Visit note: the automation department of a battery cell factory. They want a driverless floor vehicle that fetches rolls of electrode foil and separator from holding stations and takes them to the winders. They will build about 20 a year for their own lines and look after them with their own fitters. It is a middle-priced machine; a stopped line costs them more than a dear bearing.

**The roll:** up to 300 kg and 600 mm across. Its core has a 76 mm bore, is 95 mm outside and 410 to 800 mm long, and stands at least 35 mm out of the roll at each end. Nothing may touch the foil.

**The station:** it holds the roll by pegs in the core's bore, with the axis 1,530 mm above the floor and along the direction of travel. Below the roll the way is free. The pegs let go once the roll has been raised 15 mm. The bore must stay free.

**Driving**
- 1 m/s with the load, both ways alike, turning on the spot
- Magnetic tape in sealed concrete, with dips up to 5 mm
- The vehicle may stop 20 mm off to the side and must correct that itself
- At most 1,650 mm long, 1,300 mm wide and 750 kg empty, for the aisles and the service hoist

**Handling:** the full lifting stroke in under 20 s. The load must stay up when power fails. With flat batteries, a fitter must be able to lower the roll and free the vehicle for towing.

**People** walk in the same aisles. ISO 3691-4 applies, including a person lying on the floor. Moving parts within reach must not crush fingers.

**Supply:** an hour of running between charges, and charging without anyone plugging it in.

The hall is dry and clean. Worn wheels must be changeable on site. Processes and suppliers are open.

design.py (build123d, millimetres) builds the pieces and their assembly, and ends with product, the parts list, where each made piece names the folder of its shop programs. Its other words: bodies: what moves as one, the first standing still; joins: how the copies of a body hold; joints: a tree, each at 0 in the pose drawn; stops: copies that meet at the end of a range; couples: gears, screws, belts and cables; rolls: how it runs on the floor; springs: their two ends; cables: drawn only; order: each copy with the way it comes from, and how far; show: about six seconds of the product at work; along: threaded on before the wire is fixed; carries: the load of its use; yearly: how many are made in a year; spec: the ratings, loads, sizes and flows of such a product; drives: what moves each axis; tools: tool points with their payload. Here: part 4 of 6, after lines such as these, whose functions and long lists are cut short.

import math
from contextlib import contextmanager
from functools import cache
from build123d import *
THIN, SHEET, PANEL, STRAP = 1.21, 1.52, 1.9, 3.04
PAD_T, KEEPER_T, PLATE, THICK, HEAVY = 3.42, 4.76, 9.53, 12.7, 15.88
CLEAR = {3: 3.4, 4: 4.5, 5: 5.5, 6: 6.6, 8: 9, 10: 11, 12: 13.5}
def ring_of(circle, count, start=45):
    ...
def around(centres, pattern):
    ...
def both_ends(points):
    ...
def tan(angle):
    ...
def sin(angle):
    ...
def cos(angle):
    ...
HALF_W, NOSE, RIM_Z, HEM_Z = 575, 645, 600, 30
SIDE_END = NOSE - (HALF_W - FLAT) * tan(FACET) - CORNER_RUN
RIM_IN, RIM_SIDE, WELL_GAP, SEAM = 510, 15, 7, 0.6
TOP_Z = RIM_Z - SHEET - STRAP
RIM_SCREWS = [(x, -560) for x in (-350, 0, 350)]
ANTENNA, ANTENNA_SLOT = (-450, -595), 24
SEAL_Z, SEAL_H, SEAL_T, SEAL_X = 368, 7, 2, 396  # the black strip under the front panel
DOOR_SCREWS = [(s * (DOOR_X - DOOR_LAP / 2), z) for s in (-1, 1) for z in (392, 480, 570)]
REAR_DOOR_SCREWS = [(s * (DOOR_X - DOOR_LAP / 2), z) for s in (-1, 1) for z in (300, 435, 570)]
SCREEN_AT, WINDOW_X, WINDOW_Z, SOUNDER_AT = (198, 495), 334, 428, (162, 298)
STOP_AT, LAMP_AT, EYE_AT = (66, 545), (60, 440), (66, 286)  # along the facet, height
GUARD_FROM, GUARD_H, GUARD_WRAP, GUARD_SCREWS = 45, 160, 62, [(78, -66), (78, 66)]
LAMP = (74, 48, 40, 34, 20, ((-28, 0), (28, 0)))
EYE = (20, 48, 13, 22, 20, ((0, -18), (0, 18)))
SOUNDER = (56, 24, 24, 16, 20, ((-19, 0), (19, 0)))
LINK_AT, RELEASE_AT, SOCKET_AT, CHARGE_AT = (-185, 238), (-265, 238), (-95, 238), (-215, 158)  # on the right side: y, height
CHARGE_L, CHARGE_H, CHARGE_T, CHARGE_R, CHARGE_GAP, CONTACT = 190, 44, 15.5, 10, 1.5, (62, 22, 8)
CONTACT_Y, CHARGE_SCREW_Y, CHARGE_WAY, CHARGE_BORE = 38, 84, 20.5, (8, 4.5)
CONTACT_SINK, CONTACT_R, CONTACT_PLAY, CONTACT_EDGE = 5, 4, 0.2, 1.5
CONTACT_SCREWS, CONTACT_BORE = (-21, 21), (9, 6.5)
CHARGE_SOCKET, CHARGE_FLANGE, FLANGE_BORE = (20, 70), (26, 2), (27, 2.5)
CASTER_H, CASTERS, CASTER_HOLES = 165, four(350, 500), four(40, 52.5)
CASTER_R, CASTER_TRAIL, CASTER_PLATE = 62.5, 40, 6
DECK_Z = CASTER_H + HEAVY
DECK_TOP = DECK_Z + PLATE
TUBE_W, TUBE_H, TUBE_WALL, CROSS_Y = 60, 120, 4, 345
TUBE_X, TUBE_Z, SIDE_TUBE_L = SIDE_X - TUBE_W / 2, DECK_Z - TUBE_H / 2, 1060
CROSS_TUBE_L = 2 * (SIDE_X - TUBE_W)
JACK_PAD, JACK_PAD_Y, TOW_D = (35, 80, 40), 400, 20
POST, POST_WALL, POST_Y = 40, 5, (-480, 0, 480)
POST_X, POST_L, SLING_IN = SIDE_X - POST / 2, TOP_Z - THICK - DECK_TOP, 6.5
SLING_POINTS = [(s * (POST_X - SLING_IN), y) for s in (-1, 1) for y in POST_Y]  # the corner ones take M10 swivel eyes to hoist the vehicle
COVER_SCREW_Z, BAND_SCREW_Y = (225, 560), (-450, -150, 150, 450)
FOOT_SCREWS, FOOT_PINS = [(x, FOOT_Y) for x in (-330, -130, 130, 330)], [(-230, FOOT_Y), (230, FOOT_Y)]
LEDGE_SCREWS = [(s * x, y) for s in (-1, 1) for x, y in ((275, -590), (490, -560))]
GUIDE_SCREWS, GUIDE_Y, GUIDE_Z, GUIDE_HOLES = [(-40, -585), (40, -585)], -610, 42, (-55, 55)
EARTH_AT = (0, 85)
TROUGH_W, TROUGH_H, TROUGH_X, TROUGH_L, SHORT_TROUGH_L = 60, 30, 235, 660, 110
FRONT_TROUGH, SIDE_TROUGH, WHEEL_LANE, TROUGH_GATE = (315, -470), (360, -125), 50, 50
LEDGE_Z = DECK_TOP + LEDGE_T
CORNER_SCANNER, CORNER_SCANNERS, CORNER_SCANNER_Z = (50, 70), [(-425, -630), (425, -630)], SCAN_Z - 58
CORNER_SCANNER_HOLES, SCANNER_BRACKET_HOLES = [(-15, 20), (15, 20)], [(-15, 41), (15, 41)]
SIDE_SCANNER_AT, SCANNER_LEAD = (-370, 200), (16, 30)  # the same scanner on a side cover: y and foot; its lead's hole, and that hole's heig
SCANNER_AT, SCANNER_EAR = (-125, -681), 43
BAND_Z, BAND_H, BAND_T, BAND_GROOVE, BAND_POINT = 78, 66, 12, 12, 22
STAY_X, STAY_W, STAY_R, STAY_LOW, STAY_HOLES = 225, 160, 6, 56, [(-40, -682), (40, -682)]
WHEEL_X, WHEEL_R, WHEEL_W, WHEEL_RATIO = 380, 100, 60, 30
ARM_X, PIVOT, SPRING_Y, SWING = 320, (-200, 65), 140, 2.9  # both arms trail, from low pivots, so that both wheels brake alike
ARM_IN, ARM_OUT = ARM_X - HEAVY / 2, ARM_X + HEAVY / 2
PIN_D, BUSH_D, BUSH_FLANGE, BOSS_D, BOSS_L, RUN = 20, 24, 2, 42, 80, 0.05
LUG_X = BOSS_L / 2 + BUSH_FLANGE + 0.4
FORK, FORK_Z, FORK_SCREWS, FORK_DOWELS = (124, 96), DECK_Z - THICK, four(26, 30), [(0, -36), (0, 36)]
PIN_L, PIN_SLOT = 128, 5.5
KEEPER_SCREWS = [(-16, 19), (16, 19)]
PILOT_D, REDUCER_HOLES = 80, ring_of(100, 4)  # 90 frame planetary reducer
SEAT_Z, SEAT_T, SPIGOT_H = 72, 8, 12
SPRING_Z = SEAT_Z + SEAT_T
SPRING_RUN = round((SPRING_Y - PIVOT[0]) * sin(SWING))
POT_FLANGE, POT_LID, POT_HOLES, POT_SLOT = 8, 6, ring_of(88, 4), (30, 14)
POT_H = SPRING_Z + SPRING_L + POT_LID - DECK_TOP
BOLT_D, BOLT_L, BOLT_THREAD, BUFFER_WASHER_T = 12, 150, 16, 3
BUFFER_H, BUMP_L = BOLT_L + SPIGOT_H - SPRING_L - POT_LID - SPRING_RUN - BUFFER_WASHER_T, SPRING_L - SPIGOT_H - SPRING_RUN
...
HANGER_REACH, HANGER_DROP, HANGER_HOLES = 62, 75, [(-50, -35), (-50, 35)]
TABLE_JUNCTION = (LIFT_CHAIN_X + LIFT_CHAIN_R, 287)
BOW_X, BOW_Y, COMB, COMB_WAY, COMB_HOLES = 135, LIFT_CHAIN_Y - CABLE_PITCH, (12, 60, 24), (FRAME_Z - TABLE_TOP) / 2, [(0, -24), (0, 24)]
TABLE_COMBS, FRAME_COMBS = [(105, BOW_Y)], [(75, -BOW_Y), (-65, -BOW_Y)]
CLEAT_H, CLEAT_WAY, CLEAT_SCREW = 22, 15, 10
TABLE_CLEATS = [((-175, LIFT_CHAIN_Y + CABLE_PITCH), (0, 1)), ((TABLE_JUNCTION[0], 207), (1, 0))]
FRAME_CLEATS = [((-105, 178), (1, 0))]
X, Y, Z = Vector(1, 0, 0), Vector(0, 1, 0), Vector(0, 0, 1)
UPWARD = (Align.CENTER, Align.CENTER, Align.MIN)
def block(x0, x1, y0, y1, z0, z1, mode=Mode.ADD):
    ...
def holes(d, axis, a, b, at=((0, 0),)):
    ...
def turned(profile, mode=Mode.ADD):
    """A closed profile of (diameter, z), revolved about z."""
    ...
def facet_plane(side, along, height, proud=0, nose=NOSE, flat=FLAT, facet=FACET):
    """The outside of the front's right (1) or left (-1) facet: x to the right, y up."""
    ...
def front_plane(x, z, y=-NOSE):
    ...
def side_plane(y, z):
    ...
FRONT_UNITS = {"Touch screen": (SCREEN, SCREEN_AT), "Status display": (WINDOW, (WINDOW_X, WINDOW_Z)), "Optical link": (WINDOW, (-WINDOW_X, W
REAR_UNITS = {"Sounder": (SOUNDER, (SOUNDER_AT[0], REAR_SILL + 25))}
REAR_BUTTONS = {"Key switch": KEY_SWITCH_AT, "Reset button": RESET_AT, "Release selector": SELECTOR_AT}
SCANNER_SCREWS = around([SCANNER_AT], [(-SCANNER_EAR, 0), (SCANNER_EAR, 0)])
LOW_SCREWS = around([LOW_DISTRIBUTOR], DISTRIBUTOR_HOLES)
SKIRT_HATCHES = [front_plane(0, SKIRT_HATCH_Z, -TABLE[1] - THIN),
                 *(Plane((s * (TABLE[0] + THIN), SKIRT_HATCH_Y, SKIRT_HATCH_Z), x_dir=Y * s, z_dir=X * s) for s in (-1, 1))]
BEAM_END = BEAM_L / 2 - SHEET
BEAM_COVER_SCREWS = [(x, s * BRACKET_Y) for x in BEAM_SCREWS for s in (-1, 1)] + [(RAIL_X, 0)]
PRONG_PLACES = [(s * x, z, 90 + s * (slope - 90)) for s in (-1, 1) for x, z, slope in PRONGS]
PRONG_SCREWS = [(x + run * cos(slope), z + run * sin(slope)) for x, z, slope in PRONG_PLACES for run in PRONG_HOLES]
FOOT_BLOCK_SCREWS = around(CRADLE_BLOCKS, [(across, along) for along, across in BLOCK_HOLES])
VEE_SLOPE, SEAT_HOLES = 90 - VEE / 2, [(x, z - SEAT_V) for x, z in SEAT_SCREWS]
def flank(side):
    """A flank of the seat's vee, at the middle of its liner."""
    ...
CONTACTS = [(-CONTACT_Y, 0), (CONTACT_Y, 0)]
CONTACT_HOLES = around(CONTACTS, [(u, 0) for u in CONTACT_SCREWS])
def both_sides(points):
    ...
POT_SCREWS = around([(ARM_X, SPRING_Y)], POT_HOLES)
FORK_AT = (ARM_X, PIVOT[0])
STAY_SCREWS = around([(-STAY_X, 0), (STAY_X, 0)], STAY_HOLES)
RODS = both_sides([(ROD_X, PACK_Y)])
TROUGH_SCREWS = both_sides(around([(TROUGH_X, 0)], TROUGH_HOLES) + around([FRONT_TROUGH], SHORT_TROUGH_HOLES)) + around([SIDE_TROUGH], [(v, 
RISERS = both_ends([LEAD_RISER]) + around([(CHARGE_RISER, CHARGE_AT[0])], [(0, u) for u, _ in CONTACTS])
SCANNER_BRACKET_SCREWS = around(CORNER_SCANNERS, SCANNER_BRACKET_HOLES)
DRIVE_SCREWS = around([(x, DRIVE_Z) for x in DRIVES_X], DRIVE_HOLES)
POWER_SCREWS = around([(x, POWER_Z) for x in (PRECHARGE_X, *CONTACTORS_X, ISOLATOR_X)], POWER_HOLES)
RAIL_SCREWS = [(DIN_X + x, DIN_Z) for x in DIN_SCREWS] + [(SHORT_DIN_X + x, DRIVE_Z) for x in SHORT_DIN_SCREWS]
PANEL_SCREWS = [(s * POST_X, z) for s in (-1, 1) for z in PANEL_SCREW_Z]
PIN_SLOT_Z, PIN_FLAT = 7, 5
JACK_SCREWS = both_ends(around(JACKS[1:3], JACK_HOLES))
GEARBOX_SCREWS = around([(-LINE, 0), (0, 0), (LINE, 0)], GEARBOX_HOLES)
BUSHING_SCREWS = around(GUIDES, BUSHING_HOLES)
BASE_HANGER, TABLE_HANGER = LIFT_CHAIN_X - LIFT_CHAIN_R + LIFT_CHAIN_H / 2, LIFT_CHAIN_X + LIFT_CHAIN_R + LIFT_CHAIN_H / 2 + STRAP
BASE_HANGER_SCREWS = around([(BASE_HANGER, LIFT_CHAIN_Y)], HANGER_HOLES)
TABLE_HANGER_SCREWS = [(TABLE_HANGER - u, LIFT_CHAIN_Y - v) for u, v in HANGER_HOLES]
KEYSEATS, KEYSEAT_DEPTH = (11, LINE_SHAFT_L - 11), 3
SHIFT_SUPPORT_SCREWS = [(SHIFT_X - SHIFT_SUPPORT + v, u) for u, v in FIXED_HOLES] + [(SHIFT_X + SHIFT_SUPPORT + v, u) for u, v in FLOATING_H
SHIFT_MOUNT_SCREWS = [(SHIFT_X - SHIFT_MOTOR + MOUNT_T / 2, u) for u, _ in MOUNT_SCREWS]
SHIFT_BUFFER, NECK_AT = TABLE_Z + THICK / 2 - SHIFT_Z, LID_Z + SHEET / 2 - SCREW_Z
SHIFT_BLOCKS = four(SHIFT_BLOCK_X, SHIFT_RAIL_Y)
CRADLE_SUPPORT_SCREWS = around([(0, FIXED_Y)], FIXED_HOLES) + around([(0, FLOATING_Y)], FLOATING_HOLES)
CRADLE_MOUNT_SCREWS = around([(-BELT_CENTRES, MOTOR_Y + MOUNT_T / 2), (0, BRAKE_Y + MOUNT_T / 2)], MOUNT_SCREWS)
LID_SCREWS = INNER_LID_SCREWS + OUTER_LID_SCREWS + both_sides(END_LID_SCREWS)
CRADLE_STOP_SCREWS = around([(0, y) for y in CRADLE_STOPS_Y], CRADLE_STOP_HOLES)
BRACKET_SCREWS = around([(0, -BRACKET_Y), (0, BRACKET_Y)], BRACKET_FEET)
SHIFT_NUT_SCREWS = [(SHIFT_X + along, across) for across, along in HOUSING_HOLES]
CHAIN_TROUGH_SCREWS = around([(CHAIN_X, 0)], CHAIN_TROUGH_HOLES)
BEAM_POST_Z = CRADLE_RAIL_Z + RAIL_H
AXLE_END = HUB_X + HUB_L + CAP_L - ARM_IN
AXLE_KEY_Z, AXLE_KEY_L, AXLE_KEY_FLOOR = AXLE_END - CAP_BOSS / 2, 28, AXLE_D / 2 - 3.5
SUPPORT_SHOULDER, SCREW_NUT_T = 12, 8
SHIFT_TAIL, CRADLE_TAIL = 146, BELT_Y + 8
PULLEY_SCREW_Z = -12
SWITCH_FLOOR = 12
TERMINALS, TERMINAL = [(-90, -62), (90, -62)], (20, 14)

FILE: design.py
@cache
def make_cable_comb():
    with BuildPart() as part:
        Box(*COMB, align=UPWARD)
        holes(CABLE_GRIP, "X", -COMB[0], COMB[0], [(k * CABLE_PITCH, COMB_WAY) for k in range(-1, 2)])
        holes(CLEAR[4], "Z", 0, COMB[2], COMB_HOLES)
    return part.part


@cache
def make_cable_cleat():
    with BuildPart() as part:
        block(-8, CLEAT_SCREW + 6, -6, 6, 0, CLEAT_H)
        holes(CABLE_GRIP, "Y", -6, 6, [(0, CLEAT_WAY)])
        holes(CLEAR[4], "Z", 0, CLEAT_H, [(CLEAT_SCREW, 0)])
    return part.part


@cache
def make_grommet(hole, bore, wall):
    """Pushed in from its z side, through a wall that lies on z = 0."""
    with BuildPart() as part:
        lip = hole + (hole - bore) / 3
        turned([(bore, -3), (hole - 1, -3), (lip, -1), (lip, 0), (hole, 0), (hole, wall), (lip + 1, wall), (lip + 1, wall + 2), (bore, wall + 2)])
    return part.part

# ---------------------------------------------------------------- the order of assembly

# Every screw, set screw and lock nut is set with medium threadlocker.
PLACES, FASTENERS, BODIES, JOINS, ORDER = {}, {}, {"chassis": []}, [], []
STEPS, FRAMES = [ORDER], [Location()]
HALVES = (Location(), Rot(0, 0, 180))
WHITE, BLUE, BLACK, GREY = "#ecece6 paint", "#4a6fc0 paint", "black paint", "dark grey paint"


def facing(origin, normal):
    return Plane(origin, z_dir=normal).location


def lying(origin, along, up=Z):
    """A piece's z laid along a direction, with its y up."""
    return Plane(origin, x_dir=Vector(up).cross(Vector(along)), z_dir=along).location

def heading(way):
    return [round(v, 4) for v in (Plane(FRAMES[-1]).from_local_coords(Vector(way)))]


def point(*at):
    return [round(v, 2) for v in Plane(FRAMES[-1]).from_local_coords(Vector(*at))]


@contextmanager
def half(k):
    """What follows is fitted to the front and right (0), or turned round to the rear and left (1)."""
    FRAMES.append(HALVES[k])
    yield
    FRAMES.pop()


@contextmanager
def bench(name, way=Z, travel=0, path=()):
    """What follows is built aside, and then fitted as one."""
    STEPS.append([])
    yield
    ORDER.append({"group": name, "steps": STEPS.pop()})
    step(["@" + name], way, travel, path)


def name_copy(piece, body, place):
    PLACES.setdefault(piece, []).append(FRAMES[-1] * (place.location if isinstance(place, Plane) else place))
    BODIES.setdefault(body, []).append(name := f"{piece}-{len(PLACES[piece])}")
    return name


def step(names, way, travel, path=(), **more):
    """path: the way out, where it is long or not straight."""
    moves = {"path": [heading(move) for move in path]} if path else {"from": heading(way), "travel": travel} if travel else {}
    STEPS[-1].append({"put": names, **moves, **more})
    return names


def fit(piece, body, place, way=Z, travel=0, **more):
    return step([name_copy(piece, body, place)], way, travel, **more)[0]


def fit_all(piece, body, places, way, travel, **more):
    return step([name_copy(piece, body, place) for place in places], way, travel, **more)


def fit_on(piece, body, face, at, travel, **more):
    """Copies at places on a face, each from where its z points."""
    return fit_all(piece, body, [face * Pos(u, v, 0) for u, v in at], Plane(face).z_dir, travel, **more)


def fit_unit(parts, way=Z, travel=0, path=()):
    return step([name_copy(*part) for part in parts], way, travel, path)


def join(kind, first, *others):
    JOINS.extend([first, other, kind] for other in others)


SCREW_KINDS = {"Cap screw": ("ISO4762", None), "Button screw": ("ISO7380", None), "White screw": ("ISO7380", WHITE), "Blue screw": ("ISO7380", BLUE),
               "Black screw": ("ISO7380", BLACK), "Countersunk screw": ("ISO10642", None), "Hex bolt": ("ISO4017", None), "Set screw": ("ISO4026", None)}


def screws(kind, d, length, body, face, at=((0, 0),), path=()):
    """Screws whose heads bear on a face; its z points out of the work."""
    face = face.location if isinstance(face, Plane) else face
    standard, finish = SCREW_KINDS[kind]
    piece = f"{kind} M{d}x{length}"
    FASTENERS[piece] = {"bought": f"{standard} M{d}x{length}", **({"finish": finish} if finish else {})}
    return fit_on(piece, body, face, at, length + 12, path=path)


def from_above(kind, d, length, body, z, at, path=()):
    return screws(kind, d, length, body, Pos(0, 0, z), at, path)


def from_below(kind, d, length, body, z, at, path=()):
    return screws(kind, d, length, body, Pos(0, 0, z) * Rot(180, 0, 0), [(x, -y) for x, y in at], path)


def from_front(kind, d, length, body, y, at, path=()):
    return screws(kind, d, length, body, front_plane(0, 0, y), at, path)


def from_behind(kind, d, length, body, y, at):
    return screws(kind, d, length, body, lying((0, y, 0), Y), [(-x, z) for x, z in at])


def inside(plane, depth):
    """The back of the sheet under a plane."""
    return plane.location * Pos(0, 0, -depth) * Rot(0, 180, 0)


def fit_servo(size, case_body, rotor_body, place):
    watts = {SERVO_100: 100, SERVO_400: 400, SERVO_750: 750}[size]
    parts = fit_unit([(f"Servo {watts} W", case_body, place), (f"Servo {watts} W rotor", rotor_body, place)], -Plane(place).z_dir, size[6] + 15)
    screws("Cap screw", size[4], 16 if size is SERVO_100 else 20, case_body, inside(Plane(place), SERVO_FLANGE), ring_of(size[3], 4))
    return parts


def fit_switch(body, place):
    fit("Limit switch", body, place, Plane(place).z_dir, 8)
    screws("Cap screw", 4, 20, body, place * Pos(0, 0, SWITCH_FLOOR), [(x, 0) for x in SWITCH_HOLES])


def fit_junction(body, place):
    fit("Junction box", body, place, Plane(place).z_dir, 40)
    screws("Cap screw", 4, 10, body, place * Pos(0, 0, 3), [(-JUNCTION_EAR, 0), (JUNCTION_EAR, 0)])


def fit_board(piece, body, sheet, at):
    """A board on clinched standoffs; sheet is the name of what carries it and the place of its far face."""
    carrier, place = sheet
    out = Plane(place).z_dir
    join("press", carrier, *fit_all("Standoff", body, [place * Pos(u, v, 0) for u, v in at], -out, 12))
    fit(piece, body, place * Pos(0, 0, STANDOFF_L), out, 30)
    screws("Cap screw", 3, 6, body, place * Pos(0, 0, STANDOFF_L + BOARD_T), at)


def fit_panel_unit(piece, unit, plane, behind=SHEET):
    fit(piece, "chassis", plane, plane.z_dir, unit[4] + 15)
    screws("Cap screw", 3, 6 if behind < 2 else 8, "chassis", inside(plane, behind), unit[5])


def fit_button(piece, plane):
    fit(piece, "chassis", plane, plane.z_dir, 50)
    fit("Button nut", "chassis", inside(plane, SHEET), -plane.z_dir, 45)


def fit_clinch_nuts(sheet, body, face, at, piece="Clinch nut"):
    join("press", sheet, *fit_on(piece, body, face, at, 8))


def fit_on_studs(piece, sheet, place, t, at):
    """A unit whose ears lie on a sheet t thick, on clinched studs."""
    out = Plane(place).z_dir
    join("press", sheet, *fit_all("Stud", "chassis", [place * Pos(u, v, -t) for u, v in at], -out, 20))
    fit(piece, "chassis", place, out, 20)
    fit_on("Nut M4", "chassis", place * Pos(0, 0, 3), at, 60)


def fit_cleats(body, z, out, cleats):
    for at, toward in cleats:
        place = Plane((*at, z), x_dir=(*toward, 0), z_dir=out).location
        fit("Cable cleat", body, place, out, 30)
        screws("Cap screw", 4, 30, body, place * Pos(CLEAT_SCREW, 0, CLEAT_H))


def fit_combs(body, z, out, at):
    for place in (Plane((x, y, z), x_dir=X, z_dir=out).location for x, y in at):
        fit("Cable comb", body, place, out, 30)
        screws("Cap screw", 4, 30, body, place * Pos(0, 0, COMB[2]), COMB_HOLES)


def fit_hanger(body, place, out, face):
    """out: away from the plate that it is screwed to; face: x of the side of its web that takes the chain's end."""
    at = Vector(face, LIFT_CHAIN_Y, place.position.Z - HANGER_DROP)
    with bench(f"{body} chain hanger", out, HANGER_DROP + 40):
        fit_clinch_nuts(fit("Chain hanger", body, place), body, lying(at + X * STRAP, X), LIFT_CHAIN_HOLES)
        fit("Lift chain end", body, lying(at, -X), -X, 30)
        screws("Cap screw", 4, 25, body, lying(at - X * LIFT_CHAIN_H, -X), LIFT_CHAIN_HOLES)


def fit_mount_screws(body, face, at):
    fit_on("Washer M5", body, face, at, 30)
    screws("Cap screw", 5, 60, body, face * Pos(0, 0, 1), at)


SIDES, ENDS = ("right", "left"), ("front", "rear")
CASTER_NAMES = ("front left", "front right", "rear right", "rear left")
CHARGE_PLANE = side_plane(*CHARGE_AT).offset(-SHEET)


def weld_chassis():
    """MIG welds throughout, in a jig; the posts' outer sides stay unwelded, where the covers lie."""
    deck = fit("Deck", "chassis", Pos(0, 0, DECK_Z))
    sides = []
    for k in (0, 1):
        with half(k):
            join("weld", deck, *fit_all("Caster pad", "chassis", [Pos(x, y, CASTER_H) for x, y in CASTERS[:2]], -Z, 90))
            sides.append(fit("Side tube", "chassis", lying((TUBE_X, SIDE_TUBE_L / 2, TUBE_Z), -Y), -Z, 140))
            join("weld", sides[-1], *fit_all("Jack pad", "chassis", [Pos(TUBE_X, s * JACK_PAD_Y, DECK_Z - TUBE_H - JACK_PAD[2]) for s in (-1, 1)], -Z, 30))
    join("weld", deck, *sides)
    for k in (0, 1):
        with half(k):
            join("weld", fit("Cross tube", "chassis", lying((-CROSS_TUBE_L / 2, CROSS_Y, TUBE_Z), X), -Z, 140), deck, *sides)
    for k in (0, 1):
        with half(k):
            for tube, at, length in [("Column", c, COLUMN_L) for c in COLUMNS[:2]] + [("Post", (POST_X, y), POST_L) for y in POST_Y]:
                post = fit(tube, "chassis", Pos(*at, DECK_TOP), Z, 60)
                join("weld", post, deck, fit(tube + " cap", "chassis", Pos(*at, DECK_TOP + length), Z, 30))


def fit_drive_unit(side, s):
    """s: 1 on the right, -1 on the left. The same pieces serve both sides."""
    arm, wheel, rotor, out = f"{side} arm", f"{side} wheel", f"{side} rotor", X * s
    axle = lambda x: lying((s * x, 0, WHEEL_R), out)
    pivot = lambda x, way=1: lying((s * x, *PIVOT), out * way)
    keyed = lambda x, way=1: Plane((s * x, 0, WHEEL_R), x_dir=Z, z_dir=out * way).location
    spring_axis = lambda z: Pos(s * ARM_X, SPRING_Y, z)
    on_side = lambda points: [(s * x, y) for x, y in points]
    with bench(f"{side} drive unit", -Z, 280):
        plate = fit("Swing arm", arm, lying((s * ARM_X - HEAVY / 2, 0, WHEEL_R), X))
        boss = fit("Pivot boss", arm, pivot(ARM_X - BOSS_L / 2), out, 70)
        join("weld", plate, boss, fit("Spring seat", arm, spring_axis(SEAT_Z), Z, 70))
        join("press", boss, *(fit("Pivot bush", arm, pivot(ARM_X + way * BOSS_L / 2, way), out * way, 30) for way in (-1, 1)))
        _, output, sun = fit_unit([("Reducer", arm, axle(ARM_IN)), ("Reducer output", wheel, axle(ARM_IN)), ("Reducer input", rotor, axle(ARM_IN))], -out, 170)
        join("clamp", sun, fit_servo(SERVO_400, arm, rotor, axle(ARM_IN - REDUCER_L))[1])
        carrier = fit("Hub carrier", arm, axle(ARM_OUT), out, 130)
        screws("Cap screw", 8, 40, arm, axle(ARM_OUT + CARRIER_FLANGE), REDUCER_HOLES)
        with bench(f"{side} wheel", out, 110):
            hub = fit("Wheel hub", wheel, keyed(HUB_X))
            join("press", hub, fit("Hub seal", wheel, axle(HUB_X + 0.5), -out, 15))
            for x in (BEARING_X, STACK_END - BEARING[2]):
                if x > BEARING_X:
                    fit("Outer spacer", wheel, axle(BEARING_X + BEARING[2]), out, 55)
                    fit("Inner spacer", arm, axle(BEARING_X + BEARING[2]), out, 55)
                outer, inner = fit_unit([("Wheel bearing outer ring", wheel, axle(x)), ("Wheel bearing inner ring", arm, axle(x))], out, 70)
                join("press", outer, hub)
                join("press", inner, carrier)
        fit("Hub lock nut", arm, axle(STACK_END), out, 45)
        fit("Axle key", wheel, Pos(s * (ARM_IN + AXLE_KEY_Z), 0, WHEEL_R + AXLE_KEY_FLOOR), Z, 100)
        fit("Drive cap", wheel, keyed(ARM_IN + AXLE_END, -1), out, 55)
        screws("Cap screw", 6, 25, wheel, keyed(HUB_X + HUB_L + CAP_T), CAP_HOLES)
        fit_unit([("Wheel rim", wheel, keyed(HUB_X)), ("Tyre", wheel, keyed(HUB_X))], out, 110)
        screws("Cap screw", 8, 25, wheel, keyed(HUB_X + HUB_FLANGE + RIM_WEB), RIM_HOLES, [out * 110])
        lug = ARM_X - LUG_X - THICK
        with bench(f"{side} fork", Z, 100):
            bridge_ = fit("Pivot plate", "chassis", Pos(s * ARM_X, PIVOT[0], FORK_Z))
            join("weld", bridge_, *fit_all("Pivot lug", "chassis", [pivot(lug), pivot(ARM_X + LUG_X)], -Z, 30))
            join("press", bridge_, *fit_on("Dowel", "chassis", Pos(0, 0, FORK_Z + 1), on_side(around([FORK_AT], FORK_DOWELS)), 30))
        fit("Pivot pin", "chassis", pivot(lug - PIN_SLOT - PIN_SLOT_Z), -out, PIN_L + 5)
        fit("Keeper", "chassis", pivot(lug - KEEPER_T), -Y, 60)
        screws("Cap screw", 6, 16, "chassis", pivot(lug - KEEPER_T, -1), KEEPER_SCREWS)
    from_above("Cap screw", 10, 20, "chassis", DECK_TOP, on_side(around([FORK_AT], FORK_SCREWS)))
    sleeve = fit("Bump sleeve", arm, spring_axis(SPRING_Z + SPIGOT_H), Z, 150)
    fit("Spring", "chassis", spring_axis(SPRING_Z), Z, 170)
    fit("Spring pot", "chassis", Plane((s * ARM_X, SPRING_Y, DECK_TOP + POT_H), x_dir=Y, z_dir=-Z), Z, 90)
    from_above("Cap screw", 6, 16, "chassis", DECK_TOP + POT_FLANGE, on_side(POT_SCREWS))
    buffer_z = DECK_TOP + POT_H + SPRING_RUN
    with bench(f"{side} shoulder bolt", Z, 180):
        bolt = fit("Shoulder bolt", arm, spring_axis(buffer_z + BUFFER_H + BUFFER_WASHER_T))
        fit("Buffer washer", arm, spring_axis(buffer_z + BUFFER_H), -Z, 180)
        join("press", bolt, sleeve, fit("Droop buffer", arm, spring_axis(buffer_z), -Z, 180))


def fit_running_gear():
    """The chassis stands on trestles, under its jack pads."""
    for z in LIFT_SWITCH_Z:
        fit_switch("chassis", lying((COLUMNS[1][0], COLUMNS[1][1] + COLUMN / 2, z), Y))
    for k, (side, s) in enumerate(zip(SIDES, (1, -1))):
        fit_drive_unit(side, s)
        with half(k):
            with bench(f"{ENDS[k]} guide sensor", -Z, 60):
                bracket = fit("Guide bracket", "chassis", Location())
                fit_clinch_nuts(bracket, "chassis", lying((0, GUIDE_Y + STRAP, GUIDE_Z), Y), [(x, 0) for x in GUIDE_HOLES])
                fit("Guide sensor", "chassis", front_plane(0, GUIDE_Z, GUIDE_Y), -Y, 30)
                from_front("Cap screw", 4, 25, "chassis", GUIDE_Y - 18, [(x, GUIDE_Z) for x in GUIDE_HOLES])
            from_below("Cap screw", 6, 12, "chassis", DECK_Z - STRAP, GUIDE_SCREWS)
            for j, at in enumerate(CORNER_SCANNERS):
                with bench(f"{ENDS[k]} corner scanner {j + 1}", -Z, 100):
                    fit("Scanner bracket", "chassis", Pos(*at, 0))
                    fit("Corner scanner", "chassis", Pos(*at, CORNER_SCANNER_Z), -Y, 30)
                    from_behind("Cap screw", 4, 8, "chassis", at[1] + CORNER_SCANNER[0] / 2 + PANEL, around([(at[0], CORNER_SCANNER_Z)], CORNER_SCANNER_HOLES))
            from_below("Cap screw", 5, 10, "chassis", DECK_Z - PANEL, SCANNER_BRACKET_SCREWS, [-Z * 140])
            fit_all("Bumper stay", "chassis", [Pos(x, 0, 0) for x in (-STAY_X, STAY_X)], -Z, 140)
            from_below("Cap screw", 6, 12, "chassis", DECK_Z - KEEPER_T, STAY_SCREWS, [-Z * 140])
    for name, (x, y) in zip(CASTER_NAMES, CASTERS):
        fit_unit([("Caster plate", "chassis", Pos(x, y, 0)), ("Caster fork", f"{name} fork", Pos(x, y, 0)),
                  ("Caster wheel", f"{name} caster", lying((x, y + CASTER_TRAIL, CASTER_R), X))], -Z, 170)
        from_below("Cap screw", 10, 20, "chassis", CASTER_H - CASTER_PLATE, around([(x, y)], CASTER_HOLES), [-Z * CASTER_H])
    fit_on("Charging socket", "chassis", CHARGE_PLANE.location, CONTACTS, CHARGE_SOCKET[1] + 10)
    fit_on("Socket nut", "chassis", inside(CHARGE_PLANE, TUBE_W), CONTACTS, 20)
    join("snap", "Deck-1", *fit_on("Deck grommet", "chassis", Pos(0, 0, DECK_Z), RISERS, 20))
    earth = lying((EARTH_AT[0], CROSS_Y + TUBE_W / 2, EARTH_AT[1]), Y)
    fit("Earthing strap", "chassis", earth, Y, 30)
    fit("Washer M4", "chassis", earth * Pos(0, 0, 4), Y, 20)
    screws("Cap screw", 4, 10, "chassis", earth * Pos(0, 0, 4.8))


LOW_PLACE, HIGH_PLACE = Pos(*LOW_DISTRIBUTOR, LEDGE_Z), Pos(*HIGH_DISTRIBUTOR, TOP_Z) * Rot(180, 0, 0)


def fit_bumper(end):
    with bench(f"{end} bumper", -Y, 220):
        bumper = fit("Bumper", "chassis", Location())
        join("glue", bumper, fit("Front edge", "chassis", Location(), -Y, 60))
        for s in (-1, 1):
            join("glue", bumper, fit("Corner edge", "chassis", Plane((s * HALF_W, -SIDE_END - SEAM, BAND_Z), x_dir=-Y, z_dir=X * s), X * s, 110))
    fit_on("Washer M6", "chassis", Pos(0, 0, LEDGE_Z), LEDGE_SCREWS, 8)
    from_above("Cap screw", 6, 12, "chassis", LEDGE_Z + 1.6, LEDGE_SCREWS)
    join("press", "Deck-1", *fit_on("Dowel", "chassis", Pos(0, 0, DECK_Z), FOOT_PINS, 30))
    fit("Distributor", "chassis", LOW_PLACE, Z, 40)
    from_above("Cap screw", 4, 12, "chassis", LEDGE_Z + 3, LOW_SCREWS)


def on_panel(x, z):
    return lying((x, PANEL_Y, z), Y)


def fit_electrics():
    fit_all("Cable trough", "chassis", [Pos(s * TROUGH_X, 0, DECK_TOP) for s in (-1, 1)], Z, 40)
    short = [Pos(x, y, DECK_TOP) for x, y in both_sides([FRONT_TROUGH])] + [Pos(*SIDE_TROUGH, DECK_TOP) * Rot(0, 0, 90)]
    fit_all("Short trough", "chassis", short, Z, 40)
    from_above("Button screw", 4, 8, "chassis", DECK_TOP + THIN, TROUGH_SCREWS, [Z * 40])
    for piece, z in (("Tray pad", DECK_TOP), ("Battery tray", TRAY_Z)):
        fit_all(piece, "chassis", [Pos(x, PACK_Y, z) for x in PACKS_X], Z, 60)
    from_above("Button screw", 6, 12, "chassis", TRAY_Z + PANEL, TRAY_SCREWS)
    fit_on("Tie rod", "chassis", Pos(0, 0, DECK_Z + ROD_L), RODS, 30)
    for x, pack in zip(PACKS_X, fit_all("Battery pack", "chassis", [Pos(x, PACK_Y, TRAY_Z + PANEL) for x in PACKS_X], Z, 200)):
        join("press", pack, *fit_on("Terminal boot", "chassis", Pos(x, PACK_Y, PACK_TOP), TERMINALS, 30))
    with bench("battery strap", Z, 40):
        place = Pos(0, PACK_Y, PACK_TOP) * Rot(0, 0, 90)
        fit_on_studs("Fuse holder", fit("Battery strap", "chassis", place), place * Pos(0, -FUSE_X, PANEL), PANEL, POWER_HOLES)
    fit_on("Knurled nut", "chassis", Pos(0, 0, PACK_TOP + PANEL), RODS, 30)
    with bench("control panel", Y, 250):
        panel = fit("Control panel", "chassis", Location())
        fit_clinch_nuts(panel, "chassis", front_plane(0, 0, PANEL_Y - PANEL).location, DRIVE_SCREWS + POWER_SCREWS + RAIL_SCREWS)
        fit_board("Output board", "chassis", (panel, on_panel(*OUTPUT_BOARD_AT) * Pos(0, 0, -PANEL)), OUTPUT_BOARD_HOLES)
        join("snap", panel, *fit_all("Grommet", "chassis", [on_panel(*at) * Pos(0, 0, -PANEL) for at in PANEL_WAYS], Y, 20))
        for name, (middle, z), length, at, units in (("Mounting rail", (DIN_X, DIN_Z), DIN_L, DIN_SCREWS, DIN_UNITS),
                                                     ("Short rail", (SHORT_DIN_X, DRIVE_Z), SHORT_DIN_L, SHORT_DIN_SCREWS, SHORT_DIN_UNITS)):
            rail_ = fit(name, "chassis", on_panel(middle, z), Y, 30)
            from_behind("Button screw", 4, 6, "chassis", PANEL_Y + 1, [(middle + x, z) for x in at])
            for piece, (x, width, _, _) in units.items():
                join("clamp", rail_, fit(piece, "chassis", on_panel(x, z), X, middle + length / 2 - x + width / 2 + 10))
        fit_all("Servo drive", "chassis", [on_panel(x, DRIVE_Z) for x in DRIVES_X], Y, 100)
        for piece, places in (("Precharge unit", [PRECHARGE_X]), ("Contactor", CONTACTORS_X), ("Isolator", [ISOLATOR_X])):
            fit_all(piece, "chassis", [on_panel(x, POWER_Z) for x in places], Y, 100)
        from_behind("Cap screw", 4, 8, "chassis", PANEL_Y + 3, DRIVE_SCREWS + POWER_SCREWS)
    fit_all("Washer M5", "chassis", [on_panel(*at) for at in PANEL_SCREWS], Y, 20)
    from_behind("Cap screw", 5, 10, "chassis", PANEL_Y + 1, PANEL_SCREWS)


def fit_line_shaft(name, body, start, way):
    """A keyed shaft with its two jaw couplings, from the gearbox at start; gives the couplings."""
    along = lambda run: lying(start + way * run, way)
    with bench(name, path=[way * SLIDE_ON, Z * 100]):
        shaft = fit("Line shaft", body, along(STUB + SPIDER))
        keys = [along(STUB + SPIDER + z) * Plane((0, SHAFT_D / 2 - KEYSEAT_DEPTH, 0), x_dir=Z, z_dir=Y).location for z in KEYSEATS]
        fit_all("Shaft key", body, keys, Z, 12)
        ends = [fit("Line coupling", body, along(run), way * s, 30) for run, s in ((STUB + SPIDER / 2, -1), (LINE - STUB - SPIDER / 2, 1))]
        join("clamp", shaft, *ends)
    return ends


def fit_drive_train():
    """Each gear unit is set into its seat and slid along it onto its coupling; the spindles are first wound to one height."""
    centre = Vector(0, 0, SHAFT_Z)
    with bench("lift motor", Z, 100):
        _, cross, sleeve = fit_unit([("Centre gearbox", "chassis", Pos(centre)), ("Centre gearbox shaft", "cross shaft", lying(centre, X)),
                                     ("Centre gearbox pinion", "lift rotor", lying(centre, -Y))])
        join("clamp", sleeve, fit_servo(SERVO_750, "chassis", "lift rotor", lying(centre - Y * LANTERN, Y, X))[1])
    for k, side in enumerate(SIDES):
        with half(k):
            shaft, box = f"{side} shaft", centre + X * LINE
            near, far = fit_line_shaft(f"{side} cross shaft", "cross shaft", centre, X)
            crown = (Y, -Y)[k]  # the left gearbox is ordered with the opposite gear arrangement, so that all four jacks rise together
            _, through, pinion = fit_unit([("Side gearbox", "chassis", Pos(box) * Rot(0, 0, -90)), ("Side gearbox shaft", shaft, lying(box, crown)),
                                           ("Side gearbox pinion", "cross shaft", lying(box, -X))], path=[X * SLIDE_ON, Z * 100])
            join("clamp", near, cross)
            join("clamp", far, pinion)
            for s in (-1, 1):
                near, far = fit_line_shaft(f"{side} shaft {s + 2}", shaft, box, Y * s)
                x, y = LINE + WORM_OFFSET, s * LINE
                _, worm, _ = fit_unit([("Jack", "chassis", Pos(x, y, GEAR_Z)), ("Jack worm", shaft, lying((LINE, y, SHAFT_Z), Y * s)),
                                       ("Jack spindle", "table", Pos(x, y, SPINDLE_Z))], path=[Y * s * SLIDE_ON, Z * (LIFT + 120)])
                join("clamp", near, through)
                join("clamp", far, worm)
    from_below("Cap screw", 8, 20, "chassis", BASE_Z, GEARBOX_SCREWS)
    from_below("Cap screw", 8, 25, "chassis", BASE_Z, JACK_SCREWS)


def fit_nut_housing(piece, body, place, travel):
    way = Plane(place).z_dir
    fit(piece, body, place, way, travel)
    screws("Cap screw", 6, 25, body, inside(Plane(place), NUT_FLANGE), NUT_HOLES)


def fit_supports(screw, body, turning, axis, floating, fixed):
    """axis is the place of the screw, with y away from the plate that carries the supports."""
    way = Plane(axis).z_dir
    for kind, z, s in (("Fixed", fixed, 1), ("Floating", floating, -1)):
        _, ring = fit_unit([(f"{kind} support", body, axis * Pos(0, 0, z)), (f"{kind} support bearing", turning, axis * Pos(0, 0, z))], way * s, 80)
        join("press", ring, screw)
    fit("Screw lock nut", turning, axis * Pos(0, 0, fixed + FIXED_L / 2), way, 50)


def fit_rail(piece, body, place, at):
    fit(piece, body, place, Z, 50)
    screws("Cap screw", 6, 25, body, place * Pos(0, 0, RAIL_FLOOR), [(x, 0) for x in at])


def build_table():
    fit("Table", "table", Pos(0, 0, TABLE_Z))
    for k in (0, 1):
        with half(k):
            fit_rail("Shift rail", "table", Pos(0, SHIFT_RAIL_Y, SHIFT_RAIL_Z), SHIFT_RAIL_HOLES)
            for s in (-1, 1):
                off = s * (SHIFT_RAIL_L / 2 + BLOCK_L / 2 + 5 - SHIFT_BLOCK_X)
                fit("Rail block", "frame", Pos(s * SHIFT_BLOCK_X, SHIFT_RAIL_Y, SHIFT_RAIL_Z), path=[X * off, Z * 60])
    for x, y in SHIFT_SWITCHES:
        fit_switch("table", Pos(x, y, TABLE_TOP) * Rot(0, 0, 90))
    on_axis = lambda x, way, up=-Z: lying((SHIFT_X + x, 0, SHIFT_Z), way, up)
    with bench("shift drive", -Z, 120):
        nut = on_axis(-HOUSING_L / 2, X, Z)
        screw, _ = fit_unit([("Shift screw", "shift screw", on_axis(0, -X)), ("Shift nut", "frame", nut)])
        fit_nut_housing("Shift nut housing", "frame", nut, 150)
        for s in (1, -1):
            fit("End buffer", "frame", facing((SHIFT_X + s * HOUSING_L / 2, 0, SHIFT_Z + SHIFT_BUFFER), X * s), X * s, 20)
        fit_supports(screw, "table", "shift screw", on_axis(0, -X), -SHIFT_SUPPORT, SHIFT_SUPPORT)
        coupling = fit("Shift coupling", "shift screw", on_axis(-SHIFT_TAIL - 2, X), -X, 30)
        fit("Motor mount", "table", on_axis(-SHIFT_MOTOR, X), -X, 30)
        join("clamp", coupling, screw, fit_servo(SERVO_100, "table", "shift screw", on_axis(-SHIFT_MOTOR, X, Y))[1])
    from_below("Cap screw", 5, 50, "table", SHIFT_Z - SUPPORT_SHOULDER, SHIFT_SUPPORT_SCREWS)
    fit_mount_screws("table", Pos(0, 0, SHIFT_Z + CENTRE_H - MOUNT_H) * Rot(180, 0, 0), SHIFT_MOUNT_SCREWS)
    fit_cleats("table", TABLE_Z, -Z, TABLE_CLEATS)
    fit_combs("table", TABLE_TOP, Z, TABLE_COMBS)
    fit_hanger("table", Pos(TABLE_HANGER, LIFT_CHAIN_Y, TABLE_Z) * Rot(0, 0, 180), -Z, TABLE_HANGER - STRAP)
    from_below("Cap screw", 5, 12, "table", TABLE_Z - STRAP, TABLE_HANGER_SCREWS)
    fit_junction("table", Pos(*TABLE_JUNCTION, TABLE_Z) * Rot(180, 0, 0))
    fit_all("Post socket", "table", [Pos(x, y, SOCKET_Z) * Rot(180, 0, 0) for x, y in GUIDES], -Z, 90)
    fit_all("Guide post", "table", [Pos(x, y, GUIDE_Z0) for x, y in GUIDES], -Z, 90)
    from_above("Cap screw", 12, 40, "table", TABLE_TOP, GUIDES)


def fit_skirt(end):
    with bench(f"{end} skirt", -Y, TABLE[1] + 20):
        skirt = fit("Skirt", "table", Location())
        for plane in SKIRT_HATCHES:
            fit_clinch_nuts(skirt, "table", inside(plane, THIN), SKIRT_HATCH_SCREWS)
            fit("Skirt hatch", "table", plane, plane.z_dir, 20)
            screws("Button screw", 4, 6, "table", plane.offset(THIN), SKIRT_HATCH_SCREWS)
    from_front("Button screw", 5, 8, "table", -TABLE[1] - THIN, [(x, SKIRT_SCREW_Z) for x in SKIRT_SCREWS])
    for s in (-1, 1):
        screws("Button screw", 5, 8, "table", lying((s * (TABLE[0] + THIN), 0, SKIRT_SCREW_Z), X * s), [(s * y, 0) for y in SKIRT_SIDE_SCREWS])


def fit_lift():
    fit_on("Levelling shim", "chassis", Pos(0, 0, BASE_Z - SHIM_T), COLUMNS, 20)
    with bench("lift", Z, 560):
        fit("Lift base", "chassis", Pos(0, 0, BASE_Z))
        fit_hanger("chassis", Pos(BASE_HANGER, LIFT_CHAIN_Y, BASE_TOP + STRAP), Z, BASE_HANGER)
        from_above("Cap screw", 5, 12, "chassis", BASE_TOP + STRAP, BASE_HANGER_SCREWS)
        fit_all("Ball bushing", "chassis", [Pos(x, y, BUSHING_Z) for x, y in GUIDES], -Z, 150)
        from_below("Cap screw", 6, 20, "chassis", BUSHING_Z, BUSHING_SCREWS)
        fit_drive_train()
        with bench("table", Z, 560):
            build_table()
        from_above("Cap screw", 10, 30, "table", TABLE_TOP, JACKS)
        for k, ring in enumerate(fit_all("Stop ring", "table", [Pos(x, y, GUIDE_Z0) for x, y in GUIDES], -Z, 30)):
            join("press", f"Guide post-{k + 1}", ring)
        fit_all("Stop washer", "table", [Pos(x, y, GUIDE_Z0 - STOP_WASHER_T) for x, y in GUIDES], -Z, 20)
        from_below("Cap screw", 12, 30, "table", GUIDE_Z0 - STOP_WASHER_T, GUIDES)
        on_both_halves(fit_skirt, ENDS)
    from_above("Cap screw", 10, 25, "chassis", BASE_TOP, COLUMNS)
    with bench("top plate", Z, 100):
        top = fit("Top plate", "chassis", Pos(0, 0, TOP_Z))
        fit_clinch_nuts(top, "chassis", Pos(0, 0, TOP_Z) * Rot(180, 0, 0), both_ends(RIM_SCREWS))
        for k in (0, 1):
            with half(k):
                fit_on_studs("Distributor", top, HIGH_PLACE, STRAP, DISTRIBUTOR_HOLES)
    from_above("Black screw", 10, 16, "chassis", TOP_Z + STRAP, SLING_POINTS)


SEAT_PLACE = lying((0, CORE_STOP_D - CRADLE_IN, SEAT_V), Y)

def build_cradle(body):
    on_plate = Pos(0, -CRADLE_IN, 0)
    foot = fit("Cradle foot", body, Pos(0, 0, FOOT_Z))
    plate = fit("Cradle plate", body, on_plate, Z, 30)
    join("weld", foot, plate)
    for s in (-1, 1):
        join("weld", fit("Cradle rib", body, on_plate * Pos(s * RIB_X, 0, 0), Y, 160), foot, plate)
    fit_all("Prong", body, [Plane((x, -CRADLE_IN, z), x_dir=(cos(slope), 0, sin(slope)), z_dir=Y) for x, z, slope in PRONG_PLACES], Y, 60)
    from_behind("Cap screw", 8, 20, body, PRONG_T - PRONG_SINK - CRADLE_IN, PRONG_SCREWS)
    fit("Core stop", body, SEAT_PLACE * Pos(0, 0, -CORE_STOP_D), Y, 60)
    fit("Seat", body, SEAT_PLACE, Y, 60)
    screws("Cap screw", 8, 70, body, SEAT_PLACE * Pos(0, 0, SEAT_D - SEAT_SINK), SEAT_HOLES)
    fit("Core sensor", body, Pos(0, -SEAT_Y, CORE_SENSOR_Z), Z, 100)
    fit("Thin nut", body, facing((0, -SEAT_Y, SEAT_LOW), -Z), -Z, 20)
    for s in (-1, 1):
        place = SEAT_PLACE * flank(s).location
        fit("Liner", body, place, Plane(place).z_dir, 40)
        screws("Countersunk screw", 4, 16, body, place * Pos(0, 0, LINER_T - 0.52), [(x, 0) for x in LINER_HOLES])
    for piece, depth, heights, grommet, (x, z) in (("Cradle cover", RIB_D, RIB_SCREWS, "Grommet", LOOP_AT),
                                                   ("Neck cover", RIB_NECK, NECK_SCREWS, "Lead grommet", NECK_WAY)):
        cover = fit(piece, body, on_plate, Y, 160)
        from_behind("Blue screw", 4, 10, body, depth + SHEET - CRADLE_IN, [(s * RIB_X, high) for s in (-1, 1) for high in heights])
        join("snap", cover, fit(grommet, body, lying((x, depth - CRADLE_IN, z), Y), Y, 20))
    fit_chain_end(body, Pos(CHAIN_X, CHAIN_MOVING, FOOT_TOP))
    fit("Cradle hatch", body, Pos(0, -CRADLE_Y, 0), -Y, 30)
    from_front("Blue screw", 4, 8, body, -CRADLE_Y - SHEET, HATCH_SCREWS)
    fit_all("Cradle eye", body, [front_plane(x, z, -CRADLE_Y) for x, z in CRADLE_EYES], -Y, 30)
    from_front("Cap screw", 4, 20, body, -CRADLE_Y - SWITCH_FLOOR, around(CRADLE_EYES, [(0, z) for z in CRADLE_EYE_HOLES]))
    with bench(f"{body} tray", -Y, 40):
        tray = fit("Box tray", body, Location())
        for s in (-1, 1):
            fit_clinch_nuts(tray, body, lying((s * (BOX_X - THIN - PANEL), 0, 0), -X * s), [(-s * y, z) for y, z in BOX_SIDE_SCREWS])
        fit_board("Cradle board", body, (tray, Pos(0, CRADLE_BOARD_Y, BOX_Z)), CRADLE_BOARD_HOLES)
    from_front("Cap screw", 5, 10, body, -CRADLE_Y - PANEL, BOX_SCREWS, [-Y * 200])
    fit("Box cover", body, Location(), -Y, 200)
    for s in (-1, 1):
        screws("Blue screw", 4, 8, body, lying((s * BOX_X, 0, 0), X * s), [(s * y, z) for y, z in BOX_SIDE_SCREWS])


def fit_chain_end(body, place):
    fit("Chain end", body, place, Z, 60)
    screws("Cap screw", 4, 20, body, place * Pos(0, 0, CHAIN_H), CHAIN_END_HOLES, [Z * 60])


def lengthwise(x, y, z):
    return Pos(x, y, z) * Rot(0, 0, 90)


def build_cradle_drive():
    axis = lying((0, 0, SCREW_Z), Y)
    for k in (0, 1):
        with half(k):
            for y, s in zip(CRADLE_STOPS_Y, (1, -1)):
                fit("Cradle stop", "frame", Pos(0, y, FRAME_TOP), Z, 50)
                fit_on("End buffer", "frame", lying((0, y + s * THICK / 2, SCREW_Z), Y * s), [(x, 0) for x in CRADLE_BUFFERS], 20)
            from_above("Cap screw", 6, 50, "frame", FRAME_TOP + CRADLE_STOP[1], CRADLE_STOP_SCREWS)
    with bench("cradle screw", Z, 90):
        nuts = [lying((0, s * (NUT_Y - HOUSING_L / 2), SCREW_Z), Y * s) for s in (-1, 1)]
        screw = fit_unit([("Cradle screw", "cradle screw", axis), *(("Cradle nut", f"{end} cradle", at) for end, at in zip(ENDS, nuts))])[0]
        for end, at in zip(ENDS, nuts):
            fit_nut_housing("Cradle nut housing", f"{end} cradle", at, 160)
        fit_supports(screw, "frame", "cradle screw", axis, FLOATING_Y, FIXED_Y)
        fit("Screw pulley", "cradle screw", axis * Pos(0, 0, BELT_Y), Y, 40)
        screws("Set screw", 4, 8, "cradle screw", Pos(0, BELT_Y + PULLEY_SCREW_Z, SCREW_Z + 5.5 + 8))
        brake = axis * Pos(0, 0, BRAKE_Y)
        fit("Motor mount", "frame", brake, -Y, 50)
        fit_unit([("Screw brake", "frame", brake), ("Screw brake hub", "cradle screw", brake)], -Y, 40)
        screws("Cap screw", 4, 16, "frame", inside(Plane(brake), SERVO_FLANGE), ring_of(SERVO_100[3], 4))
    from_above("Cap screw", 5, 50, "frame", SCREW_Z + SUPPORT_SHOULDER, CRADLE_SUPPORT_SCREWS)
    motor = lambda y, up: lying((-BELT_CENTRES, y, SCREW_Z), Y, up)
    with bench("cradle motor", Z, 70):
        fit("Motor mount", "frame", motor(MOTOR_Y, Z))
        fit_servo(SERVO_100, "frame", "cradle rotor", motor(MOTOR_Y, -X))
        fit("Motor pulley", "cradle rotor", motor(BELT_Y, -X), Y, 25)
        screws("Set screw", 4, 6, "cradle rotor", facing((-BELT_CENTRES - 3.5 - 6, BELT_Y, SCREW_Z), -X))
    fit_mount_screws("frame", Pos(0, 0, SCREW_Z - CENTRE_H + MOUNT_H), CRADLE_MOUNT_SCREWS)
    fit("Belt", "frame", axis * Pos(0, 0, BELT_Y), in_place="wound")  # an endless belt, slid over the pulleys' free ends
    fit("Belt guard", "frame", Pos(0, 0, FRAME_TOP), Z, 70)
    fit_on("Washer M4", "frame", Pos(0, 0, FRAME_TOP + GUARD_EAR), BELT_GUARD_SCREWS, 70)
    from_above("Cap screw", 4, 12, "frame", FRAME_TOP + GUARD_EAR + 0.8, BELT_GUARD_SCREWS, [Z * 80])
    for x, y in CRADLE_SWITCHES:
        fit_switch("frame", Pos(x, y, FRAME_TOP))


def build_fixture():
    fit("Fixture frame", "frame", Pos(0, 0, FRAME_Z))
    for k in (0, 1):
        with half(k):
            fit("Rail bed", "frame", lengthwise(RAIL_X, 0, BED_Z), Z, 50)
            from_below("Cap screw", 8, 20, "frame", FRAME_Z, [(RAIL_X, y) for y in BED_BOLTS])
            fit_rail("Cradle rail", "frame", lengthwise(RAIL_X, 0, CRADLE_RAIL_Z), [y for y in RAIL_HOLES if y not in BEAM_POST_HOLES])
            fit("Beam post", "frame", lengthwise(RAIL_X, 0, BEAM_POST_Z), Z, 30)
            from_above("Cap screw", 6, 50, "frame", BEAM_POST_Z + BEAM_POST_FOOT[1], [(RAIL_X, y) for y in BEAM_POST_HOLES])
    for k, end in enumerate(ENDS):
        with half(k):
            for x, y in reversed(CRADLE_BLOCKS):
                fit("Rail block", f"{end} cradle", lengthwise(x, y, CRADLE_RAIL_Z), -Y, RAIL_L / 2 + BLOCK_L / 2 + y + 10)
    build_cradle_drive()
    fit_cleats("frame", FRAME_TOP, Z, FRAME_CLEATS)
    fit_combs("frame", FRAME_Z, -Z, FRAME_COMBS)
    fit("Camera switch", "frame", Pos(*CAMERA_SWITCH_AT, FRAME_TOP), Z, 70)
    from_above("Cap screw", 4, 10, "frame", FRAME_TOP + 3, around([CAMERA_SWITCH_AT], CAMERA_SWITCH_HOLES), [Z * 70])
    for k, end in enumerate(ENDS):
        with half(k):
            fit("Fixture box", "frame", Pos(*FIXTURE_BOX_AT, FRAME_TOP), Z, 70)
            from_above("Cap screw", 4, 10, "frame", FRAME_TOP + 3, around([FIXTURE_BOX_AT], FIXTURE_BOX_HOLES))
            with bench(f"{end} chain trough", Z, 70):
                trough = fit("Chain trough", "frame", Pos(CHAIN_X, 0, FRAME_TOP))
                fit_clinch_nuts(trough, "frame", Pos(CHAIN_X, CHAIN_FIXED, FRAME_TOP) * Rot(180, 0, 0), CHAIN_END_HOLES)
            from_above("Button screw", 4, 8, "frame", FRAME_TOP + SHEET, CHAIN_TROUGH_SCREWS, [Z * 70])
            fit_chain_end("frame", Pos(CHAIN_X, CHAIN_FIXED, FRAME_TOP + SHEET))
            fit_on("Spacer bolt", "frame", Pos(0, 0, FRAME_TOP), LID_SCREWS, 30)
            fit_all("Beam bracket", "frame", [Pos(0, s * BRACKET_Y, 0) for s in (-1, 1)], Z, 130)
            from_below("Button screw", 5, 20, "frame", FRAME_Z, BRACKET_SCREWS)


def fit_fixture():
    with bench("fixture", Z, 100):
        build_fixture()
    from_above("Cap screw", 8, 20, "frame", FRAME_TOP, around(SHIFT_BLOCKS, BLOCK_HOLES))
    from_above("Cap screw", 6, 20, "frame", FRAME_TOP, SHIFT_NUT_SCREWS)
    for k, end in enumerate(ENDS):
        with half(k):
            cradle = f"{end} cradle"
            with bench(cradle, Z, 60):
                build_cradle(cradle)
            from_above("Cap screw", 8, 20, cradle, FOOT_TOP, FOOT_BLOCK_SCREWS)
            from_above("Cap screw", 6, 20, cradle, FOOT_TOP, around([(0, -NUT_Y)], HOUSING_HOLES))
            with bench(f"{end} end bar", -Y, 40):
                bar = fit("End bar", "frame", Pos(0, -FRAME_END, 0))
                for s in (-1, 1):
                    fit("Dock bracket", "frame", Pos(s * DOCK_X, 0, 0), -Y, 20)
                    from_front("Cap screw", 5, 12, "frame", -FRAME_END - PLATE - STRAP, [(s * DOCK_X + x, DOCK_SCREW_Z) for x in DOCK_SCREWS])
                    join("snap", bar, fit("Cable bush", "frame", front_plane(s * DOCK_X, DOCK_SCREW_Z, -FRAME_END), -Y, 25))
                    fit("Dock sensor", "frame", Pos(s * DOCK_X, DOCK_Y, DOCK_Z), -Y, 70)
                    from_below("Hex bolt", 6, 12, "frame", DOCK_Z - STRAP, [(s * DOCK_X + x, DOCK_Y) for x in DOCK_HOLES])
            from_front("Button screw", 8, 20, "frame", -FRAME_END - PLATE, [(s * RAIL_X, BED_SCREW_Z) for s in (-1, 1)])
            fit("End edge", "frame", Location(), -Z, 60)
            from_front("Button screw", 5, 12, "frame", -FRAME_END - PLATE - END_EDGE_FLAP, END_EDGE_SCREWS)
    for k in (0, 1):
        with half(k):
            with bench(f"{SIDES[k]} beam", Z, 200):
                cover = fit("Beam cover", "frame", Location())
                join("weld", cover, *(fit("Beam end", "frame", Pos(0, y, 0), way, 20) for y, way in ((-BEAM_L / 2, -Y), (BEAM_END, Y))))  # TIG, ground flush
                join("glue", cover, fit("Beam edge", "frame", Location(), -Z, 50))
            from_above("Blue screw", 5, 8, "frame", BEAM_TOP, BEAM_COVER_SCREWS)
    for k in (0, 1):
        with half(k):  # the lids go on when all leads are plugged in
            fit("Inner lid", "frame", Location(), path=[Z * 8, X * (LID_SLOT[0] + 4), Z * 100])
            fit("Outer lid", "frame", Location(), Z, 100)
            fit_all("End lid", "frame", [Pos(0, 0, LID_Z + SHEET / 2) * Rot(0, turn, 0) for turn in (0, 180)], -Y, FRAME_END - LID_JOINT + 20)
    from_above("Blue screw", 4, 8, "frame", LID_Z + SHEET, both_ends(LID_SCREWS))


def fit_charging_block():
    """Its two pins plug into the sockets in the side tube."""
    with bench("charging block", X, 50):
        fit("Charging block", "chassis", CHARGE_PLANE)
        for k, (u, v) in enumerate(CONTACTS):
            place = CHARGE_PLANE.location * Pos(u, v, CHARGE_T - CONTACT_SINK)
            with bench(f"charging contact {k + 1}", X, 50):
                join("solder", fit("Charging contact", "chassis", place), fit("Contact tail", "chassis", place, -X, 20))  # silver solder, by torch
        fit_on("Insulating screw", "chassis", inside(CHARGE_PLANE, -CONTACT_BORE[1]), CONTACT_HOLES, 50)
    screws("Cap screw", 4, 16, "chassis", CHARGE_PLANE.offset(CHARGE_T - CHARGE_BORE[1]), [(-CHARGE_SCREW_Y, 0), (CHARGE_SCREW_Y, 0)])


def fit_side(side):
    with bench(f"{side} cover", X, 80):
        cover = fit(f"{side.title()} cover", "chassis", Location())
        join("glue", cover, fit("Side edge", "chassis", side_plane(0, BAND_Z), X, 20))
        fit("Corner scanner", "chassis", Pos(HALF_W + CORNER_SCANNER[0] / 2, *SIDE_SCANNER_AT) * Rot(0, 0, 90), X, 30)
        screws("Cap screw", 4, 8, "chassis", inside(side_plane(*SIDE_SCANNER_AT), SHEET), CORNER_SCANNER_HOLES)
        if side == "right":
            fit_panel_unit("Charger link", SOUNDER, side_plane(*LINK_AT))
            fit_button("Release button", side_plane(*RELEASE_AT))
            fit_button("Service socket", side_plane(*SOCKET_AT))
    screws("White screw", 5, 8, "chassis", side_plane(0, 0), [(y, z) for y in POST_Y for z in COVER_SCREW_Z])
    screws("Button screw", 4, 8, "chassis", side_plane(0, BAND_Z), [(y, 0) for y in BAND_SCREW_Y])


def fit_end(end):
    """The hood's leads are plugged in through its opening, just above which the distributor hangs."""
    front = end == "front"
    door_screws, door = DOOR_SCREWS if front else REAR_DOOR_SCREWS, -NOSE - SHEET
    with bench(f"{end} hood", -Y, 220):
        cover = fit("End cover" if front else "Rear cover", "chassis", Location())
        fit_clinch_nuts(cover, "chassis", Pos(0, 0, LEDGE_Z + SHEET), FOOT_SCREWS, "Clinch nut M6")
        join("weld", cover, fit(f"{end.title()} rim", "chassis", Pos(0, 0, RIM_Z - SHEET), Z, 20))  # TIG, ground flush
        fit_clinch_nuts(cover, "chassis", inside(front_plane(0, 0), SHEET), [(-x, z) for x, z in door_screws])
        if front:
            join("glue", cover, fit("Panel seal", "chassis", Pos(0, -NOSE, SEAL_Z), -Y, 20))
            fit_panel_unit("Sounder", SOUNDER, front_plane(*SOUNDER_AT))
            fit("Antenna", "chassis", Pos(*ANTENNA, RIM_Z), Z, 30)
            fit("Thin nut", "chassis", facing((*ANTENNA, RIM_Z - SHEET), -Z), -Z, 25)
        for s in (-1, 1):
            slot = facet_plane(s, *EYE_AT)
            at = [(s * (along - EYE_AT[0]), up) for along, up in GUARD_SCREWS]
            fit_clinch_nuts(cover, "chassis", inside(slot, SHEET), [(-u, v) for u, v in at])
            fit("Corner guard", "chassis", slot.location * Rot(0, 0, 90 - 90 * s), slot.z_dir, 60)
            screws("White screw", 4, 8, "chassis", slot.offset(THIN), at)
            fit_panel_unit("Corner eye", EYE, slot.offset(THIN), SHEET + THIN)
            fit_panel_unit("Signal lamp", LAMP, facet_plane(s, *LAMP_AT))
            fit_button("Stop button", facet_plane(s, *STOP_AT))
    from_below("Cap screw", 6, 20, "chassis", DECK_Z, FOOT_SCREWS, [-Z * 170])
    from_above("White screw", 4, 8, "chassis", RIM_Z, RIM_SCREWS)
    with bench(f"{end} service panel", -Y, 70):
        fit(f"{end.title()} panel", "chassis", Pos(0, -NOSE, 0))
        for piece, (unit, at) in (FRONT_UNITS if front else REAR_UNITS).items():
            fit_panel_unit(piece, unit, front_plane(*at, door))
        for piece, at in ({} if front else REAR_BUTTONS).items():
            fit_button(piece, front_plane(*at, door))
    from_front("White screw", 4, 8, "chassis", door, door_screws)
    fit("Scanner", "chassis", Pos(*SCANNER_AT, LEDGE_Z), -Y, 90)
    from_above("Cap screw", 5, 16, "chassis", LEDGE_Z + 4, SCANNER_SCREWS)


def on_both_halves(do, names):
    for k, name in enumerate(names):
        with half(k):
            do(name)


weld_chassis()
fit_running_gear()
on_both_halves(fit_bumper, ENDS)
fit_electrics()
fit_lift()
fit_fixture()
fit_charging_block()
on_both_halves(fit_side, SIDES)
on_both_halves(fit_end, ENDS)


# ---------------------------------------------------------------- cables but for the energy chains

CABLES = []
POWER_D, MOTOR_D, TRUNK_D, BUS_D, ETHERNET_D, LEAD_D = 9, 9, 9, 7, 6, 4
PLUG_L, SLACK = 45, 100  # a straight M12 or M23 plug; the loop that lets a side cover stand off until its leads are unplugged
LANE, LAYERS = 11, (198.5, 208, 215)  # in the troughs
DROP_Y, RISE_Y, SHELF_Y, FLOOR_RUN, UNDER_Z = -545, 340, 462, -598, 150
RED, ORANGE = "red rubber", "orange rubber"


def cable(d, *way, finish="black rubber"):
    """way: a body's name and the corners of the run that is tied to it, rounded to three diameters or to their fourth number.
    Between two bodies the cable hangs free."""
    through, runs = [], []
    for item in ("chassis", *way) if not isinstance(way[0], str) else way:
        runs.append((item, [])) if isinstance(item, str) else runs[-1][1].append((*item, 3 * d))
    for body, run in runs:
        corners = [Vector(at[:3]) for at in run]
        legs = [(b - a).normalized() for a, b in zip(corners, corners[1:])]
        marks = [(corners[0], legs[0])]
        for corner, at, before, after in zip(corners[1:], run[1:], legs, legs[1:]):
            back = at[3] * tan(before.get_angle(after) / 2)
            marks += [(corner - before * back, before), (corner + after * back, after)]
        marks.append((corners[-1], legs[-1]))
        through += [[body, point(at), heading(to)] for k, (at, to) in enumerate(marks) if k == 0 or (at - marks[k - 1][0]).length > 1]
    CABLES.append({"d": d, "finish": finish, "through": through})


def bridge(a, b, way, reach):
    """Out of a and into b, both of which face the same way."""
    a, b = Vector(a), Vector(b)
    level = max(a.dot(way), b.dot(way)) + reach
    return a, a + way * (level - a.dot(way)), b + way * (level - b.dot(way)), b


def unit_end(name, way, across=0, deep=22):
    """A terminal on the top (1), the bottom (-1) or the face (0) of a unit on a rail; on the face, deep is its height over the rail."""
    (x, _, high, depth), z = (DIN_UNITS[name], DIN_Z) if name in DIN_UNITS else (SHORT_DIN_UNITS[name], DRIVE_Z)
    return Vector(x + across, PANEL_Y + deep, z + way * high / 2) if way else Vector(x + across, PANEL_Y + depth, z + deep)


def stud(x, way, deep=28):
    """The upper (1) or the lower (-1) terminal of a contactor, the precharge unit or the isolator."""
    return Vector(x, PANEL_Y + deep, POWER_Z + way * POWER_H / 2)
